**Background**

Farms, stables and food yards draw wash water from wall pipes and tanks through hose taps. The taps stand outdoors all year and meet ammonia from manure. Users open and shut them with wet hands, drag the hose in all directions and expect a dripping spindle to be cured on the spot. We need a quarter-turn ball valve spigot that screws into the pipe fitting and takes a garden hose.

**Goals**

- Shut off cold water fully, and stay at any setting in between.
- Handle along the pipe when open; a quarter turn clockwise, between firm stops, shuts it.
- No more than 80 N of hand force at the middle of the grip.
- At least 25 mm of finger room under the grip.
- A passage at least 13 mm across when open.
- Whether the hose hangs down or is pulled straight out from the wall, it turns by no more than 60° at the coupling.
- A weeping spindle can be cured with an open-ended spanner, with the handle on and the supply live.
- Pressure can never drive the spindle out, whatever is undone from outside.

**Constraints**

- Inlet: 1/2-14 NPT male (ASME B1.20.1). Outlet: 3/4-11.5 NH male (ASME B1.20.7), sealing on the hose's washer.
- Rated 69 bar (1,000 psi) cold; the shell must not yield at 103 bar.
- With the handle open, at most 160 mm long overall, and nothing further than 65 mm from the pipe's axis, so that it can be spun in beside other pipes.
- At most 350 g.
- Outdoors for ten years without rust or cracking; drained before frost.
- 50,000 a year.
- The maker is a mid-sized valve factory with general machining, presswork, plastics moulding, finishing and assembly. It buys castings, forgings, bar, sheet, springs, seals and standard fasteners.

**Design reasoning**

## What the pressure and the hand do

I measure from the ball's centre: x downstream, z up the stem.

- **Shut at 69 bar:** the ball seals on a circle of about 17 mm, so 6.9 × π/4 × 17² = 1.57 kN pushes it downstream.
- **Shell test:** 103 bar inside everything ahead of the outlet. On the 30.6 mm gasket circle this pulls at the body joint with 10.3 × π/4 × 30.6² = 7.6 kN.
- **Hand:** the middle of the grip falls 63 mm from the stem, so 80 N gives 5 N·m. Stem, ball, handle and stops must all carry that.

## Getting a 13 mm passage behind a half-inch thread

| Choice | Option | Result |
|---|---|---|
| Outlet | Straight | A hanging hose turns 90°: fails |
| | Straight down | A hose pulled outwards turns 90°: fails |
| | **45° down** | 45° either way |
| Way in for the ball | Through the inlet of a one-piece body | The pipe thread leaves a hole of about 15 mm; a ball that small has 1 mm each side of a 13 mm port |
| | **Separate inlet cap** | Mouth threaded M28, ball of 25 mm |
| Ball support | Fixed on two journals | Spares the seat, but adds a lower bearing and sprung seats |
| | **Floating between two seats** | Fewer pieces; one seat takes 1.57 kN |
| Stem seal | O-ring | Cannot be tightened in place |
| | **Packing under a gland** | A spanner cures a weep |
| Handle | 50 mm lever, pushed at 30 mm | 4 N·m needs 133 N |
| | **101 mm lever** | 4 N·m needs about 63 N |
| Metal | Brass | Ammonia can crack it under stress |
| | **304 stainless** | No such weakness to ammonia |

The 4 N·m is an estimate from seat and packing friction, still to be tested.

## A joint that sets the seat squeeze

The cap carries the pipe thread and screws into the body on M28 x 1. Its flange stops metal to metal on the body's mouth at x = -15. The pocket floors then lie 12 mm either side of the ball's centre, and each seat is squeezed by about 0.1 mm. No one has to adjust it.

At 50 N·m the joint clamps with roughly 50,000 / (0.2 × 28) = 8.9 kN, above the 7.6 kN of the shell test. The margin is too thin: gasket and seats, at PTFE's 10 MPa yield on 101 and 113 mm², take about 2.1 kN of the clamping. The torque must rise above (7.6 + 2.1) × 0.2 × 28 = 54 N·m, and that test must prove it. A PTFE gasket, 1.2 mm thick in a 1 mm recess, seals it. The cap's own flats take a 32 mm spanner, so screwing the valve into the pipe does not load this joint.

Behind the gasket recess, the body's thinnest outer wall is 1.5 mm, at the inner end of its thread: 10.3 × 28 / (2 × 1.5) = 96 MPa at 103 bar. The rim round the gasket recess is 1 mm long and 1.2 mm thick, 0.9 at its chamfered lip. Even with full pressure there, it sees 10.3 × 30.6 / (2 × 0.9) = 175 MPa. Cast 304 yields at about 205 MPa.

## Ball, seats and the slot across the bore

The ball is 25 mm across with a 15 mm bore. Its slot runs across the bore, so when shut it lies along the pipe and the ball can slide downstream on the stem's tang. The solid side overlaps the seat's bore by about 11°, far more than the 1.1° by which play in the drive lets the ball lag.

With the valve shut, each seat touches on a band 2.9 mm wide, 113 mm² along the axis. That gives 1,570 / 113 = 14 MPa, above the 10 to 12 MPa at which free PTFE yields. The pocket therefore encloses the seat to within about 0.3 mm of its front.

In a ball without a relief hole, water trapped when shut could build pressure as it warms. A 2 mm hole therefore runs through the wall that faces the inlet when shut. The downstream seat then has to seal alone, which the shut-off test must prove.

## A stem that pressure cannot push out

The stem goes in from inside. Its 11 mm collar sits under an 8.8 mm hole, with a PTFE thrust washer between. Two packing rings lie on a ledge above, under a hollow gland nut with a 13 mm hexagon. The gland can go down a further 1.3 mm, and its head stays clear below the lever.

The lever keys on two flats, 5 mm apart. At 5 N·m the peak pressure on their plain 2.3 mm is 5,000 / (2 × 3.12²/3 × 2.3) = 335 MPa. Drawn 304 bar yields at 400 and the quarter-hard strip at 515.

## Stops and finger room

The lever's back end turns down into a tab, which meets one lug on the neck when open and another when shut. At 11.1 mm radius, 5 N·m becomes 450 N. The tab is 4.4 mm wide where it starts to flare, 2.3 mm above the lug's middle: 450 × 2.3 / (2.5 × 4.4²/6) = 128 MPa. A web round the neck, inside the tab's path, braces both. Each lug is 4.6 mm wide at the neck: 450 × 3.35 / (3.4 × 4.6²/6) = 126 MPa, under cast 304's 205 even without the web.

The lever cranks up by 15.5 mm, which puts the grip about 31 mm above the elbow.

## Making 50,000 a year

| Piece | Material | Process | What it asks of the shape |
|---|---|---|---|
| Body | 304 (CF8) | Investment cast; gate milled off; mouth, outlet and neck machined; passivated | Soluble core for the elbow; stock on fitted faces |
| Inlet cap | 304 (CF8) | Investment cast, turned from both ends, passivated | Shoulder and seat pocket in one chucking |
| Ball | 304 | Turned from bar, slotted, drilled, ground, polished | Rounded port edges; relief hole countersunk, to spare the seats |
| Stem | 304 drawn bar | Turned, threaded, milled, tumbled | Flats locate it for the tang |
| Gland nut | 304 hexagon bar | Turned, drilled, threaded, tumbled | Relief under the head |
| Seats, gasket, washer, packing | PTFE | Turned from sintered tube | Plain sections, enclosed against creep |
| Lever | 304 quarter-hard strip | Progressive die, tumbled | Bend radii of at least the 2.5 mm thickness |
| Sleeve | Soft PVC | Moulded over the lever | Pins hold the strip central and leave small holes |

Dipping would also cover the lever, but moulding fixes the 1.4 mm wall and the edge radii. The only fastener is bought: an M8 nylon-insert nut in stainless, 12 mm across flats.

## Order of assembly

1. Press the downstream seat into the body.
2. Put the washer on the stem. Bring the stem in through the mouth at a slant, turned to shut, swing it upright and push it up the neck.
3. Drop in the packing and start the gland.
4. Slide the ball onto the tang with its relief hole towards the mouth. Turn both to open, anticlockwise as seen from above, which traps the ball. Turned the other way, the hole would face the outlet when shut, and the valve could leak.
5. Lay in the gasket, press the second seat into the cap and screw the cap home.
6. Tighten the gland, then fit the sleeved lever and its nut.

## Check against the brief

| Target | Verdict |
|---|---|
| Full shut-off; stays where set | To be tested |
| Quarter turn, clockwise to shut, firm stops | Met: 90° at the lever; play leaves the ball up to 1.1° short at each end |
| 80 N at mid-grip | To be tested; estimate about 63 N |
| 25 mm finger room | Met: about 31 mm at the grip's low end |
| 13 mm passage | Met: 15 mm, about 14.8 with the ball lagging by its play |
| Hose turns 60° at most | Met: 45° both ways |
| Hose dragged in all directions | Not shown: the buyer must name the pull, then bending at the pipe thread be worked out |
| Weep cured in place | To be tested: the spanner must be under 5.5 mm thick |
| Spindle retained | Met: collar 2.2 mm wider than its hole |
| Inlet and outlet threads | Met: 1/2-14 NPT and 3/4-11.5 NH, with a flat 2 mm rim for the washer |
| 69 bar rating | To be tested, for the seats |
| No yield at 103 bar | Met by calculation: 175 MPa at worst, against 205; the body joint needs more torque |
| 160 mm long | Met: 140 mm |
| Within 65 mm of the pipe's axis | Met: 57 mm |
| 350 g | Met: 310 g |
| Ten years outdoors | To be tested, also for frost on the water that draining leaves under the ball |
| 50,000 a year | Not shown: the processes suit it, but machine hours must be worked out |

Trade-offs, and what they leave open:

- A valve left shut at 69 bar for long will lose some seat preload. If it then leaks at low pressure, the seats must change to filled PTFE.
- The stem is a close fit as it swings in, by my estimate 0.15 mm clear; this needs a trial build, and a sum of the tolerances before release.
- The stem ends flush with its nut, so its chamfer takes some of the nylon ring's grip. The stem must grow by at least the chamfer's 1 mm, and its swing into the body must then be checked at that length.
- Two further lugs suit a locking lever and are idle here.

design.py (build123d, millimetres) builds the pieces and their assembly, and ends with product, the parts list, where each made piece names the folder of its shop programs. Its other words: bodies: what moves as one, the first standing still; joins: how the copies of a body hold; joints: a tree, each at 0 in the pose drawn; holds_by: the pair that keeps a setting, or hand, or load; stops: copies that meet at the end of a range; order: each copy with the way it comes from, and how far; show: about six seconds of the product at work; stands: false if it is held, hung or bolted down; mounted: what a wall, door or bench holds; yearly: how many are made in a year; spec: the ratings, loads, sizes and flows of such a product; turn: leaves its place by turning.

FILE: design.py
"""Ball valve spigot: 1/2 NPT inlet, floating ball, 3/4 hose outlet sloping down, lever handle."""
from math import cos, radians, sin, sqrt, tan

from build123d import *


# Body, cap, ball, stem and lever are built round the ball's centre: x runs with the flow, z up the stem.
TRAVEL = 90

# Ball and seats
BALL_D, BALL_L, BALL_EDGE_R, PORT_D, BORE_CHAMFER = 25, 19, 0.8, 15, 0.4
SLOT_W, SLOT_Z = 4.6, 9.6  # the slot lies across the bore, so that the shut ball floats downstream
VENT_D, VENT_SINK = 2, 0.3  # relief hole, which lets water trapped in the shut ball expand into the inlet
SEAT_FRONT, SEAT_BACK, SEAT_CHAMFER, SEAT_SQUEEZE, SEAT_GRIP = 8, 12, 0.3, 0.04, 0.05  # a light push fit keeps each seat in its pocket
POCKET_D, POCKET_X, CHAMBER_D = 21, 8.3, 27

# Joint of body and cap: tightened to 50 N m, metal on metal, which locks it
JOINT_D, JOINT_PITCH, JOINT_END, JOINT_CHAMFER = 28, 1, -7, 0.7  # M28 x 1
RELIEF_D, RELIEF_W = 26.6, 1.5
RECESS_D, RECESS_DEPTH = 30.6, 1
GASKET_BORE, GASKET_D, GASKET_T = 28.2, 30.4, 1.2

# Body
MOUTH_X, SEAM, COLLAR_D, COLLAR_END, BARREL_START = -15, 0.3, 33, -8.5, -7
BARREL_D, BARREL_END, FLATS_X, FLATS_AF, FLATS_R, BLEND = 31, 16, 11, 27.8, 1.5, 1  # flats for a 28 spanner
PANEL_X, PANEL_L, PANEL_H, PANEL_R, PANEL_Y = 2.8, 13, 11, 1.5, 15.7
ELBOW_X, ELBOW_D, ELBOW_R, SLOPE, SPOUT_L = 18.2, 26.4, 13.5, 45, 19
HOSE_D, HOSE_PITCH, HOSE_L, HOSE_BAND_D, HOSE_CHAMFER = 26.8, 25.4 / 11.5, 16, 25.2, 1.5  # 3/4-11.5 NH hose thread, ASME B1.20.7
PORT_END, SPOUT_BORE = 14, 19
NECK_D, NECK_TOP = 15.5, 25
LUG_Z, LUG_T, LUG_REACH, LUG_R, LUG_TAPER, LUG_BLEND, LOCK_LUG_W, LOCK_LUG_TIP = 22.2, 3.4, 12.4, 0.5, 0.7, 0.8, 6.6, 2.5
STOP_LUG_W, WEB_R, WEB_LAP = 5, 9.7, 30
SPOT_D, SPOT_Z, STEM_HOLE, LEDGE_Z, BOX_D, BOX_TOP, BOX_MOUTH = 11.5, 14.8, 8.8, 15.8, 10.8, 19.5, 11
UNDERCUT_D, UNDERCUT_W = 12.2, 2  # takes the lead of the tap, so that the gland can be screwed down to its head

# Inlet cap
INLET_X, FLANGE_X, FLANGE_D, FLANGE_AF, FLANGE_R = -39.5, -21, 35, 31.8, 0.7  # flats for a 32 spanner
PIPE_D, NPT_TIP_D, NPT_PITCH, NPT_L, NPT_TAPER, NPT_CHAMFER = 21.3, 20.7, 25.4 / 14, 13.5, 1 / 16, 1.2  # 1/2-14 NPT, ASME B1.20.1

# Stem and its seals
STEM_D, STEM_THREAD, STEM_PITCH = 8.5, 8, 1.25
STEM_AF, STEM_TOP, STEM_CHAMFER, STEM_RUNOUT, SHANK_CHAMFER = 5, 40.5, 1, 2.3, 0.05  # the flats are plain where the lever drives them
TANG_W, TANG_Z, HEAD_D, HEAD_Z = 4.5, 9.8, 11, 12.5
WASHER_BORE, WASHER_D, WASHER_T = 8.6, 11.2, 0.8
PACKING_T, PACKING_PLAY, PACKING_SQUEEZE = 1.4, 0.04, 0.04
GLAND_AF, GLAND_HEAD, GLAND_D, GLAND_PITCH, HEX_LAND = 13, 2.3, 12, 1, 0.1
GLAND_L, GLAND_NOSE, GLAND_CORE, GLAND_BORE = 7.8, 2.4, 10.7, 8.7  # its nose shuts the packing box
NUT_AF, NUT_HEX, NUT_H, NUT_CROWN = 12, 5, 7.5, 1.2  # M8, on the small hexagon of JIS B 1181
NUT_SINK = 0.7  # the nut's thread begins above its countersink
CAP_TURN, NUT_TURN = -12, -16  # where the flats come to rest when tight

# Lever and sleeve
LEVER_Z, LEVER_T, BEND_R, CRANK_R, KNEE_R = 30.5, 2.5, 2.5, 4, 8
TAB_X, TAB_FOOT, TAPER_X = -11.6, 20, -4.5
LEVER_W, TAB_W, TAB_NECK, TAB_FLARE_Z, HOLE_PLAY = 15, 4.4, 13, 24.5, 0.06
CRANK_X, CRANK_RISE, CRANK_ANGLE, GRIP_L, GRIP_ANGLE = 9.5, 15.5, 45, 67, 5.5
SLEEVE_X, SLEEVE_WALL, SLEEVE_R = 19.5, 1.4, 2.2
PIN_D, PIN_PITCH, PIN_PAIRS = 2, 27, 3  # holes left by the mould's pins, which hold the lever from above and below

SPOUT = Plane((ELBOW_X + ELBOW_R * sin(radians(SLOPE)), 0, ELBOW_R * (cos(radians(SLOPE)) - 1)),
              x_dir=(0, 1, 0), z_dir=(cos(radians(SLOPE)), 0, -sin(radians(SLOPE))))  # the end of the elbow
HOSE_START = SPOUT_L - HOSE_L
HEIGHT = -SPOUT.from_local_coords((0, -HOSE_D / 2, SPOUT_L - HOSE_CHAMFER)).Z  # of the bore over the floor
NPT_FULL_X = INLET_X + (PIPE_D - NPT_TIP_D) / NPT_TAPER
SEAT_X = SEAT_BACK + SEAT_SQUEEZE  # from the back of the free seat to the centre of the ball
WASHER_Z = SPOT_Z - WASHER_T
GLAND_Z = LEDGE_Z + 2 * PACKING_T - PACKING_SQUEEZE
BOX_LEAD_IN, UNDERCUT_TOP = (BOX_MOUTH - BOX_D) / 2, BOX_TOP + UNDERCUT_W
LEVER_MID = LEVER_Z + LEVER_T / 2
TAB_ROOT, TAB_TOP = TAB_X + LEVER_T / 2 + BEND_R, LEVER_Z - BEND_R  # the two ends of the tab's bend
RAMP = Vector(cos(radians(CRANK_ANGLE)), 0, sin(radians(CRANK_ANGLE)))
GRIP = Vector(cos(radians(GRIP_ANGLE)), 0, sin(radians(GRIP_ANGLE)))
CRANK_FOOT = Vector(CRANK_X, 0, LEVER_MID)
CRANK_TOP = CRANK_FOOT + RAMP * (CRANK_RISE / RAMP.Z)
TIP = Plane(CRANK_TOP + GRIP * GRIP_L, x_dir=GRIP, z_dir=GRIP.cross(Vector(0, 1, 0)))  # the centre of the lever's round end


def section(points, plane=Plane.XY):
    """A half section, ready to be revolved."""
    with BuildSketch(plane) as sketch:
        Polygon(*points, align=None)
    return sketch.sketch


def ring(bore, outside, thickness):
    with BuildPart() as part:
        with BuildSketch():
            Circle(outside / 2)
            Circle(bore / 2, mode=Mode.SUBTRACT)
        extrude(amount=thickness)
    return part.part


def hexagon_head(across_flats, height, both=False):
    """A hexagon standing on z = 0, its corners chamfered at 30 degrees on top or on both faces."""
    face, corner = across_flats / 2 - HEX_LAND, across_flats / sqrt(3) + HEX_LAND
    drop = (corner - face) * tan(radians(30))
    with BuildPart() as part:
        with BuildSketch():
            RegularPolygon(across_flats / 2, 6, major_radius=False)
        extrude(amount=height)
        revolve(section([(0, 0), (face, 0), (corner, drop if both else 0), (corner, height - drop), (face, height), (0, height)], Plane.XZ),
                Axis.Z, mode=Mode.INTERSECT)
    return part.part


def lug(right, left, right_taper, left_taper, tip=LUG_T):
    """A lug of the neck that points along +x, between y = right and y = left."""
    with BuildPart() as part:
        for x, start, end, thick in ((NECK_D / 6, right, left, LUG_T), (LUG_REACH, right + right_taper, left - left_taper, tip)):
            with BuildSketch(Plane.YZ.offset(x)):
                with Locations((start, LUG_Z)):
                    Rectangle(end - start, thick, align=(Align.MIN, Align.CENTER))
        loft(ruled=True)
        fillet(part.edges() - part.edges().group_by(Axis.X)[0], LUG_R)
    return part.part


def body_outside():
    """The body's cast skin, solid, up to where the hose thread begins."""
    with BuildPart() as part:
        revolve(section([(MOUTH_X, 0), (ELBOW_X, 0), (ELBOW_X, ELBOW_D / 2), (BARREL_END, BARREL_D / 2), (MOUTH_X, BARREL_D / 2)]), Axis.X)
        with BuildSketch():  # neck
            Circle(NECK_D / 2)
        extrude(amount=NECK_TOP)
        fillet(part.edges(Select.NEW), BLEND)
        with BuildSketch() as collar:
            Polygon((MOUTH_X, 0), (BARREL_START, 0), (BARREL_START, BARREL_D / 2 - 0.1), (COLLAR_END, COLLAR_D / 2), (MOUTH_X, COLLAR_D / 2), align=None)
            fillet(collar.vertices().sort_by_distance((COLLAR_END, COLLAR_D / 2))[0], BLEND)
        revolve(axis=Axis.X)
        with BuildSketch():  # spanner flats, which run out in a radius
            with Locations((FLATS_X, FLATS_AF / 2)):
                RectangleRounded(BARREL_D, BARREL_D, FLATS_R, align=(Align.MIN, Align.MIN))
        flat = extrude(amount=BARREL_D / 2, both=True, mode=Mode.PRIVATE)
        with Locations(*[Rot(X=60 * k) for k in range(6)]):
            add(flat, mode=Mode.SUBTRACT)
        with BuildSketch(Plane.XZ):
            with Locations((PANEL_X, 0)):
                RectangleRounded(PANEL_L, PANEL_H, PANEL_R)
        extrude(amount=PANEL_Y, both=True)
        add(elbow(ELBOW_D, HOSE_START))
        with Locations(Rot(Z=0), Rot(Z=-TRAVEL)):  # lugs for a locking lever
            add(lug(-LOCK_LUG_W / 2, LOCK_LUG_W / 2, LUG_TAPER, LUG_TAPER, LOCK_LUG_TIP))
        fillet(part.edges(Select.NEW), LUG_BLEND)
        with Locations(Rot(Z=180)):  # open stop
            add(lug(TAB_W / 2, TAB_W / 2 + STOP_LUG_W, 0, LUG_TAPER))
        with Locations(Rot(Z=180 - TRAVEL)):  # shut stop
            add(lug(-TAB_W / 2 - STOP_LUG_W, -TAB_W / 2, LUG_TAPER, 0))
        with BuildSketch(Plane.XZ.rotated((0, 0, 180 - TRAVEL - WEB_LAP))):  # a web inside the tab's sweep braces both stops
            with Locations((WEB_R, LUG_Z)):
                RectangleRounded(LUG_T, LUG_T, LUG_R, align=(Align.MAX, Align.CENTER))
        revolve(axis=Axis.Z, revolution_arc=TRAVEL + 2 * WEB_LAP)
    return part.part


def elbow(d, length):
    """A round section that follows the elbow, and runs on for length along the outlet."""
    with BuildPart() as part:
        with BuildSketch(Plane.YZ.offset(ELBOW_X)):
            Circle(d / 2)
        revolve(axis=Axis((ELBOW_X, 0, -ELBOW_R), (0, 1, 0)), revolution_arc=SLOPE)
        with BuildSketch(SPOUT):
            Circle(d / 2)
        extrude(amount=length)
    return part.part


def passage(length):  # the cored way from the port to the outlet
    with BuildPart() as part:
        revolve(section([(PORT_END, 0), (ELBOW_X, 0), (ELBOW_X, SPOUT_BORE / 2), (PORT_END + (SPOUT_BORE - PORT_D) / 2, SPOUT_BORE / 2),
                         (PORT_END, PORT_D / 2)]), Axis.X)
        add(elbow(SPOUT_BORE, length))
    return part.part


def make_body():
    crest, band, band_end, floor = HOSE_D / 2, HOSE_BAND_D / 2, HOSE_START + RELIEF_W, MOUTH_X + RECESS_DEPTH
    outlet = Axis(SPOUT.origin, SPOUT.z_dir)
    with BuildPart() as part:
        add(body_outside())
        chamfer(part.faces().sort_by(Axis.X)[0].edges(), SEAM)
        chamfer(part.faces().sort_by(outlet)[-1].edges(), ELBOW_D / 2 - band)
        revolve(section([(0, HOSE_START), (band, HOSE_START), (band, band_end), (crest, band_end + crest - band), (crest, SPOUT_L - HOSE_CHAMFER),
                         (crest - HOSE_CHAMFER, SPOUT_L), (0, SPOUT_L)], SPOUT * Plane.XZ), outlet)  # turned band and hose thread
        add(passage(SPOUT_L), mode=Mode.SUBTRACT)
        chamfer(part.faces().sort_by(outlet)[-1].inner_wires()[0].edges(), BORE_CHAMFER)
        # gasket recess, cap thread, ball chamber, seat pocket and port
        revolve(section([(MOUTH_X, 0), (MOUTH_X, RECESS_D / 2), (floor, RECESS_D / 2), (floor, JOINT_D / 2), (JOINT_END, JOINT_D / 2),
                         (JOINT_END, CHAMBER_D / 2), (POCKET_X, CHAMBER_D / 2), (POCKET_X, POCKET_D / 2), (SEAT_BACK, POCKET_D / 2),
                         (SEAT_BACK, PORT_D / 2), (PORT_END, PORT_D / 2), (PORT_END, 0)]), Axis.X, mode=Mode.SUBTRACT)
        # spot face, stem hole, packing box, undercut and gland thread
        revolve(section([(0, 0), (SPOT_D / 2, 0), (SPOT_D / 2, SPOT_Z), (STEM_HOLE / 2, SPOT_Z), (STEM_HOLE / 2, LEDGE_Z), (BOX_D / 2, LEDGE_Z),
                         (BOX_D / 2, BOX_TOP - BOX_LEAD_IN), (BOX_MOUTH / 2, BOX_TOP), (UNDERCUT_D / 2, BOX_TOP), (UNDERCUT_D / 2, UNDERCUT_TOP),
                         (GLAND_D / 2, UNDERCUT_TOP), (GLAND_D / 2, NECK_TOP), (0, NECK_TOP)], Plane.XZ), Axis.Z, mode=Mode.SUBTRACT)
    return part.part


def cap_outside():
    """The cap's cast skin, solid: the flange with its six flats, and the plain neck."""
    with BuildPart() as part:
        with BuildSketch() as profile:
            Polygon((FLANGE_X, 0), (MOUTH_X, 0), (MOUTH_X, FLANGE_D / 2), (FLANGE_X, FLANGE_D / 2), align=None)
            fillet(profile.vertices().sort_by_distance((MOUTH_X, FLANGE_D / 2))[0], FLANGE_R)
        revolve(axis=Axis.X)
        with BuildSketch(Plane.YZ):
            RegularPolygon(FLANGE_AF / 2, 6, major_radius=False)
        extrude(amount=INLET_X, mode=Mode.INTERSECT)
        fillet(part.faces().sort_by(Axis.X)[0].edges(), FLANGE_R)
        with BuildSketch(Plane.YZ.offset(FLANGE_X)):
            Circle(PIPE_D / 2)
        extrude(amount=INLET_X + NPT_L - FLANGE_X)
        fillet(part.faces().filter_by(Axis.X).sort_by(Axis.X)[1].inner_wires()[0].edges(), BLEND)
    return part.part


def make_inlet_cap():
    with BuildPart() as part:
        add(cap_outside())
        revolve(section([(INLET_X, 0), (INLET_X + NPT_L, 0), (INLET_X + NPT_L, PIPE_D / 2), (NPT_FULL_X, PIPE_D / 2),
                         (INLET_X + NPT_CHAMFER, (NPT_TIP_D + NPT_CHAMFER * NPT_TAPER) / 2), (INLET_X, NPT_TIP_D / 2 - NPT_CHAMFER)]), Axis.X)
        # threaded spigot with the seat's pocket
        revolve(section([(MOUTH_X, 0), (-SEAT_BACK, 0), (-SEAT_BACK, POCKET_D / 2), (-POCKET_X, POCKET_D / 2), (-POCKET_X, JOINT_D / 2 - JOINT_CHAMFER),
                         (-POCKET_X - JOINT_CHAMFER, JOINT_D / 2), (MOUTH_X + RELIEF_W, JOINT_D / 2), (MOUTH_X + RELIEF_W, RELIEF_D / 2),
                         (MOUTH_X, RELIEF_D / 2)]), Axis.X)
        with Locations(Plane.YZ):
            Hole(PORT_D / 2)
        chamfer(part.faces().sort_by(Axis.X)[0].inner_wires()[0].edges(), BORE_CHAMFER)
    return part.part


def make_ball():  # its ports' edges are rounded, so that they don't shave the seats
    with BuildPart() as part:
        with BuildSketch() as profile:
            Circle(BALL_D / 2)
            with Locations((0, PORT_D / 2)):
                Rectangle(BALL_L, BALL_D, align=(Align.CENTER, Align.MIN), mode=Mode.INTERSECT)
            fillet(profile.vertices().group_by(Axis.Y)[1], BALL_EDGE_R)
        revolve(axis=Axis.X)
        with BuildSketch(Plane.XY.offset(SLOT_Z)):
            Rectangle(SLOT_W, BALL_D)
        extrude(amount=BALL_D / 2, mode=Mode.SUBTRACT)
        # relief hole, countersunk, through the one wall that faces the inlet when shut
        revolve(section([(0, 0), (VENT_D / 2, 0), (VENT_D / 2, VENT_SINK - BALL_D / 2), (VENT_D / 2 + 2 * VENT_SINK, -VENT_SINK - BALL_D / 2),
                         (0, -VENT_SINK - BALL_D / 2)]), Axis.Y, mode=Mode.SUBTRACT)
    return part.part


def make_seat():  # drawn free, on its back: the cap squeezes it by 0.1 along the axis, between ball and pocket floor
    rim, top = (POCKET_D + SEAT_GRIP) / 2, SEAT_X - SEAT_FRONT
    with BuildPart() as part:
        with BuildSketch(Plane.XZ):
            Polygon((PORT_D / 2, 0), (rim - SEAT_CHAMFER, 0), (rim, SEAT_CHAMFER), (rim, top), (PORT_D / 2, top), align=None)
            with Locations((0, SEAT_X)):
                Circle(BALL_D / 2 - SEAT_SQUEEZE, mode=Mode.SUBTRACT)
        revolve(axis=Axis.Z)
    return part.part


def make_body_gasket():  # drawn free: the cap squeezes it down to the depth of its recess
    return ring(GASKET_BORE, GASKET_D, GASKET_T)


def make_thrust_washer():
    return ring(WASHER_BORE, WASHER_D, WASHER_T)


def make_packing_ring():  # drawn free: it slips in, and the gland spreads it against stem and box
    return ring(STEM_D + PACKING_PLAY, BOX_D - PACKING_PLAY, PACKING_T)


def make_stem():
    with BuildPart() as part:
        revolve(section([(0, TANG_Z), (HEAD_D / 2, TANG_Z), (HEAD_D / 2, WASHER_Z), (STEM_D / 2, WASHER_Z), (STEM_D / 2, LEVER_Z - SHANK_CHAMFER),
                         (STEM_D / 2 - SHANK_CHAMFER, LEVER_Z), (STEM_THREAD / 2, LEVER_Z), (STEM_THREAD / 2, STEM_TOP - STEM_CHAMFER),
                         (STEM_THREAD / 2 - STEM_CHAMFER, STEM_TOP), (0, STEM_TOP)], Plane.XZ), Axis.Z)
        with BuildSketch(Plane.XY.offset(HEAD_Z)):  # tang
            with GridLocations(TANG_W + HEAD_D, 0, 2, 1):
                Rectangle(HEAD_D, HEAD_D)
        extrude(amount=TANG_Z - HEAD_Z, mode=Mode.SUBTRACT)
        with BuildSketch(Plane.XY.offset(LEVER_Z)):  # flats for the lever
            with GridLocations(0, STEM_AF + HEAD_D, 1, 2):
                Rectangle(HEAD_D, HEAD_D)
        extrude(amount=STEM_TOP - LEVER_Z, mode=Mode.SUBTRACT)
    return part.part


def make_gland_nut():  # stands on its nose
    crest, core, relief = GLAND_D / 2, GLAND_CORE / 2, GLAND_L - RELIEF_W
    with BuildPart() as part:
        revolve(section([(0, 0), (core, 0), (core, GLAND_NOSE), (crest, GLAND_NOSE + crest - core), (crest, relief), (core, relief),
                         (core, GLAND_L), (0, GLAND_L)], Plane.XZ), Axis.Z)
        with Locations((0, 0, GLAND_L)):
            add(hexagon_head(GLAND_AF, GLAND_HEAD))
        Hole(GLAND_BORE / 2)
    return part.part


def make_lever_nut():
    with BuildPart() as part:
        add(hexagon_head(NUT_AF, NUT_HEX, both=True))
        with BuildSketch(Plane.XY.offset(NUT_HEX)):
            Circle(NUT_AF / 2 - HEX_LAND)
        extrude(amount=NUT_H - NUT_HEX)
        fillet(part.edges().group_by(Axis.Z)[-1], NUT_CROWN)
        Hole(STEM_THREAD / 2)
    return part.part


def make_lever():
    with BuildPart() as part:
        with BuildLine():
            FilletPolyline((TAB_X, 0, TAB_FOOT), (TAB_X, 0, LEVER_MID), CRANK_FOOT, CRANK_TOP, TIP.origin,
                           radius=[r + LEVER_T / 2 for r in (BEND_R, CRANK_R, KNEE_R)])
        with BuildSketch(Plane.XY.offset(TAB_FOOT)):
            with Locations((TAB_X, 0)):
                Rectangle(LEVER_T, LEVER_W)
        sweep()
        with BuildSketch(TIP):
            Circle(LEVER_W / 2)
        extrude(amount=LEVER_T / 2, both=True)
        with BuildSketch():  # the strip narrows to the tab's bend
            Polygon((TAB_X - LEVER_T, TAB_NECK / 2), (TAB_ROOT, TAB_NECK / 2), (TAPER_X, LEVER_W / 2), (TAB_X - LEVER_T, LEVER_W / 2), align=None)
            mirror(about=Plane.XZ)
        extrude(amount=LEVER_Z + LEVER_T, mode=Mode.SUBTRACT)
        with BuildSketch(Plane.YZ.offset(TAB_X)):  # and below the bend to the foot that meets the stops
            Polygon((TAB_W / 2, TAB_FOOT), (TAB_NECK / 2, TAB_FOOT), (TAB_NECK / 2, TAB_TOP), (TAB_W / 2, TAB_FLARE_Z), align=None)
            mirror(about=Plane.YZ)
        extrude(amount=LEVER_T, both=True, mode=Mode.SUBTRACT)
        with BuildSketch():  # double-D hole
            Circle((STEM_THREAD + HOLE_PLAY) / 2)
            Rectangle(LEVER_W, STEM_AF + HOLE_PLAY, mode=Mode.INTERSECT)
        extrude(amount=LEVER_Z + LEVER_T, mode=Mode.SUBTRACT)
    return part.part


def sleeve_outside():
    wide, thick = LEVER_W + 2 * SLEEVE_WALL, LEVER_T + 2 * SLEEVE_WALL
    with BuildPart() as part:
        with BuildLine():
            FilletPolyline(CRANK_FOOT, CRANK_TOP, TIP.origin, radius=KNEE_R + LEVER_T / 2)
        with BuildSketch(Plane(CRANK_FOOT, x_dir=(0, 1, 0), z_dir=RAMP)):
            RectangleRounded(wide, thick, SLEEVE_R)
        sweep()
        with BuildSketch(Plane(TIP.origin, x_dir=(0, -1, 0), z_dir=-GRIP)):  # round end
            RectangleRounded(wide, thick, SLEEVE_R)
            split(bisect_by=Plane.YZ)
        revolve(axis=Axis(TIP.origin, TIP.z_dir), revolution_arc=180)
        split(bisect_by=Plane.YZ.offset(SLEEVE_X))
    return part.part


def make_sleeve():
    with BuildPart() as part:
        add(sleeve_outside())
        add(make_lever(), mode=Mode.SUBTRACT)
        with Locations(*[TIP.origin - GRIP * k * PIN_PITCH for k in range(PIN_PAIRS)]):
            Hole(PIN_D / 2)
    return part.part

if __name__ == "__main__":
    centre = Pos(Z=HEIGHT)
    seat, packing_ring = make_seat(), make_packing_ring()
    assembly = Compound(children=[
        centre * make_body(),  # Body-1
        centre * Rot(X=CAP_TURN) * make_inlet_cap(),  # Inlet cap-1
        centre * Pos(X=MOUTH_X + (RECESS_DEPTH - GASKET_T) / 2) * Rot(Y=90) * make_body_gasket(),  # Body gasket-1
        *[centre * Rot(Y=-90 * side) * Pos(Z=-SEAT_X) * seat for side in (1, -1)],  # Seat
        centre * make_ball(),  # Ball-1
        centre * make_stem(),  # Stem-1
        centre * Pos(Z=WASHER_Z) * make_thrust_washer(),  # Thrust washer-1
        *[centre * Pos(Z=LEDGE_Z + k * PACKING_T) * packing_ring for k in range(2)],  # Packing ring
        centre * Pos(Z=GLAND_Z) * Rot(Z=NUT_TURN) * make_gland_nut(),  # Gland nut-1
        centre * make_lever(),  # Lever-1
        centre * make_sleeve(),  # Sleeve-1
        centre * Pos(Z=LEVER_Z + LEVER_T) * Rot(Z=NUT_TURN) * make_lever_nut(),  # Lever nut-1
    ])


def thread(male, d, pitch, start, end):
    return {"male": male, "d": d, "pitch": pitch, "from": start, "to": end}


def made(folder, material, finish, **more):
    return {"folder": folder, "material": material, "finish": finish, **more}


STEEL = "stainless steel 304"
UP, UPSTREAM, DOWNSTREAM = [0, 0, 1], [-1, 0, 0], [1, 0, 0]
SPINDLE = {"at": [0, 0, HEIGHT], "axis": [0, 0, -1]}  # clockwise shuts
product = {
    "name": "Ball valve spigot",
    "yearly": 50000,
    "pieces": {
        # body and cap are CF8, the casting grade of 304; the foundry's solution anneal is taken as part of the casting step
        "Body": made("body", STEEL, "matt stainless steel", threads=[
            thread(False, JOINT_D, JOINT_PITCH, [MOUTH_X + RECESS_DEPTH, 0, 0], [JOINT_END, 0, 0]),
            thread(False, GLAND_D, GLAND_PITCH, [0, 0, NECK_TOP], [0, 0, UNDERCUT_TOP]),
            thread(True, HOSE_D, HOSE_PITCH, SPOUT.from_local_coords((0, 0, SPOUT_L)), SPOUT.from_local_coords((0, 0, HOSE_START + RELIEF_W)))]),
        "Inlet cap": made("inlet_cap", STEEL, "matt stainless steel", threads=[
            thread(True, JOINT_D, JOINT_PITCH, [-POCKET_X, 0, 0], [MOUTH_X + RELIEF_W, 0, 0]),
            thread(True, PIPE_D, NPT_PITCH, [INLET_X, 0, 0], [INLET_X + NPT_L, 0, 0])]),  # tapers 1 in 16, listed at the pipe's size
        "Body gasket": made("body_gasket", "PTFE", "white plastic", flexible=True),  # a thin, limp ring
        "Seat": made("seat", "PTFE", "white plastic"),
        "Ball": made("ball", STEEL, "polished stainless steel"),
        # stem and gland nut are of bright-drawn bar, which yields at 400 MPa
        "Stem": made("stem", STEEL, "stainless steel", threads=[thread(True, STEM_THREAD, STEM_PITCH, [0, 0, STEM_TOP], [0, 0, LEVER_Z + STEM_RUNOUT])]),
        "Thrust washer": made("thrust_washer", "PTFE", "white plastic"),
        "Packing ring": made("packing_ring", "PTFE", "white plastic"),
        "Gland nut": made("gland_nut", STEEL, "stainless steel", threads=[thread(True, GLAND_D, GLAND_PITCH, [0, 0, GLAND_NOSE], [0, 0, GLAND_L - RELIEF_W])]),
        "Lever": made("lever", STEEL, "stainless steel"),  # quarter-hard strip, which yields at 515 MPa
        "Sleeve": made("sleeve", "PVC", "#1232b4 plastic"),  # a soft, plasticised grade
        "Lever nut": {"bought": "M8 nylon-insert nut, JIS small hexagon 12 AF, A2 stainless", "material": STEEL, "finish": "stainless steel", "grams": 4,
                      "threads": [thread(False, STEM_THREAD, STEM_PITCH, [0, 0, NUT_SINK], [0, 0, NUT_H])]},  # above the hexagon it is the nylon ring that grips
    },
    "bodies": {"housing": ["Body-1"], "handle": ["Stem-1", "Ball-1", "Lever-1", "Sleeve-1", "Lever nut-1"]},
    "joins": [["Sleeve-1", "Lever-1", "overmould"]],
    # both seats and the packing hold the setting by their friction
    "joints": [{"name": "shut", "type": "hinge", "on": "housing", "moves": "handle", **SPINDLE, "range": [0, TRAVEL], "holds_by": ["Seat-1", "Ball-1"]}],
    "stops": [{"joint": "shut", "at": angle, "between": ["Lever-1", "Body-1"]} for angle in (0, TRAVEL)],
    "order": [
        {"put": ["Body-1"]},
        {"put": ["Seat-1"], "from": UPSTREAM, "travel": 30},
        {"group": "stem", "steps": [{"put": ["Stem-1"]}, {"put": ["Thrust washer-1"], "from": UP, "travel": 30}]},
        # the stem comes in through the mouth turned to shut and leaning by 40 degrees, swings upright as its top enters the neck, and is pushed up
        {"put": ["@stem"], "path": [[0, 0, -22], [-25, 0, 0]]},
        {"put": ["Packing ring-1"], "from": UP, "travel": 26},
        {"put": ["Packing ring-2"], "from": UP, "travel": 26},
        {"put": ["Gland nut-1"], "from": UP, "travel": 22},  # only started here, and tightened once the cap is home
        # the ball slides onto the tang with the stem at shut and its relief hole towards the mouth, and the two turn anticlockwise to open together
        {"put": ["Ball-1"], "turn": {**SPINDLE, "angle": TRAVEL}, "from": UPSTREAM, "travel": 30},
        {"put": ["Body gasket-1"], "from": UPSTREAM, "travel": 10},
        {"group": "cap", "steps": [{"put": ["Inlet cap-1"]}, {"put": ["Seat-2"], "from": DOWNSTREAM, "travel": 10}]},
        {"put": ["@cap"], "from": UPSTREAM, "travel": 15},
        # the sleeve is not slid on: it is moulded in place on the lever
        {"group": "lever", "steps": [{"put": ["Lever-1"]}, {"put": ["Sleeve-1"], "from": GRIP, "travel": GRIP_L + LEVER_W}]},
        {"put": ["@lever"], "from": UP, "travel": 25},
        {"put": ["Lever nut-1"], "from": UP, "travel": 12},
    ],
    "show": [{"move": {"shut": angle}, "seconds": 2} for angle in (TRAVEL, TRAVEL / 2, 0)],
    "spec": {
        "grams": 310,
        "mates": [["Inlet cap-1", "1/2 NPT"], ["Body-1", "3/4 GHT"]],
        "loads": [{"in": "Body-1", "bar": 69}, {"in": "Inlet cap-1", "bar": 69}, {"joint": "shut", "newton_metres": 5}],
        "flows": [{"of": "water", "bar": 69, "in": [INLET_X + 4, 0, HEIGHT], "out": SPOUT.from_local_coords((0, 0, 7)) + Vector(0, 0, HEIGHT),
                   "open": {"shut": 0}, "shut": {"shut": TRAVEL}, "bore": PORT_D}],
    },
    "stands": False,
    "mounted": ["Inlet cap-1"],
}
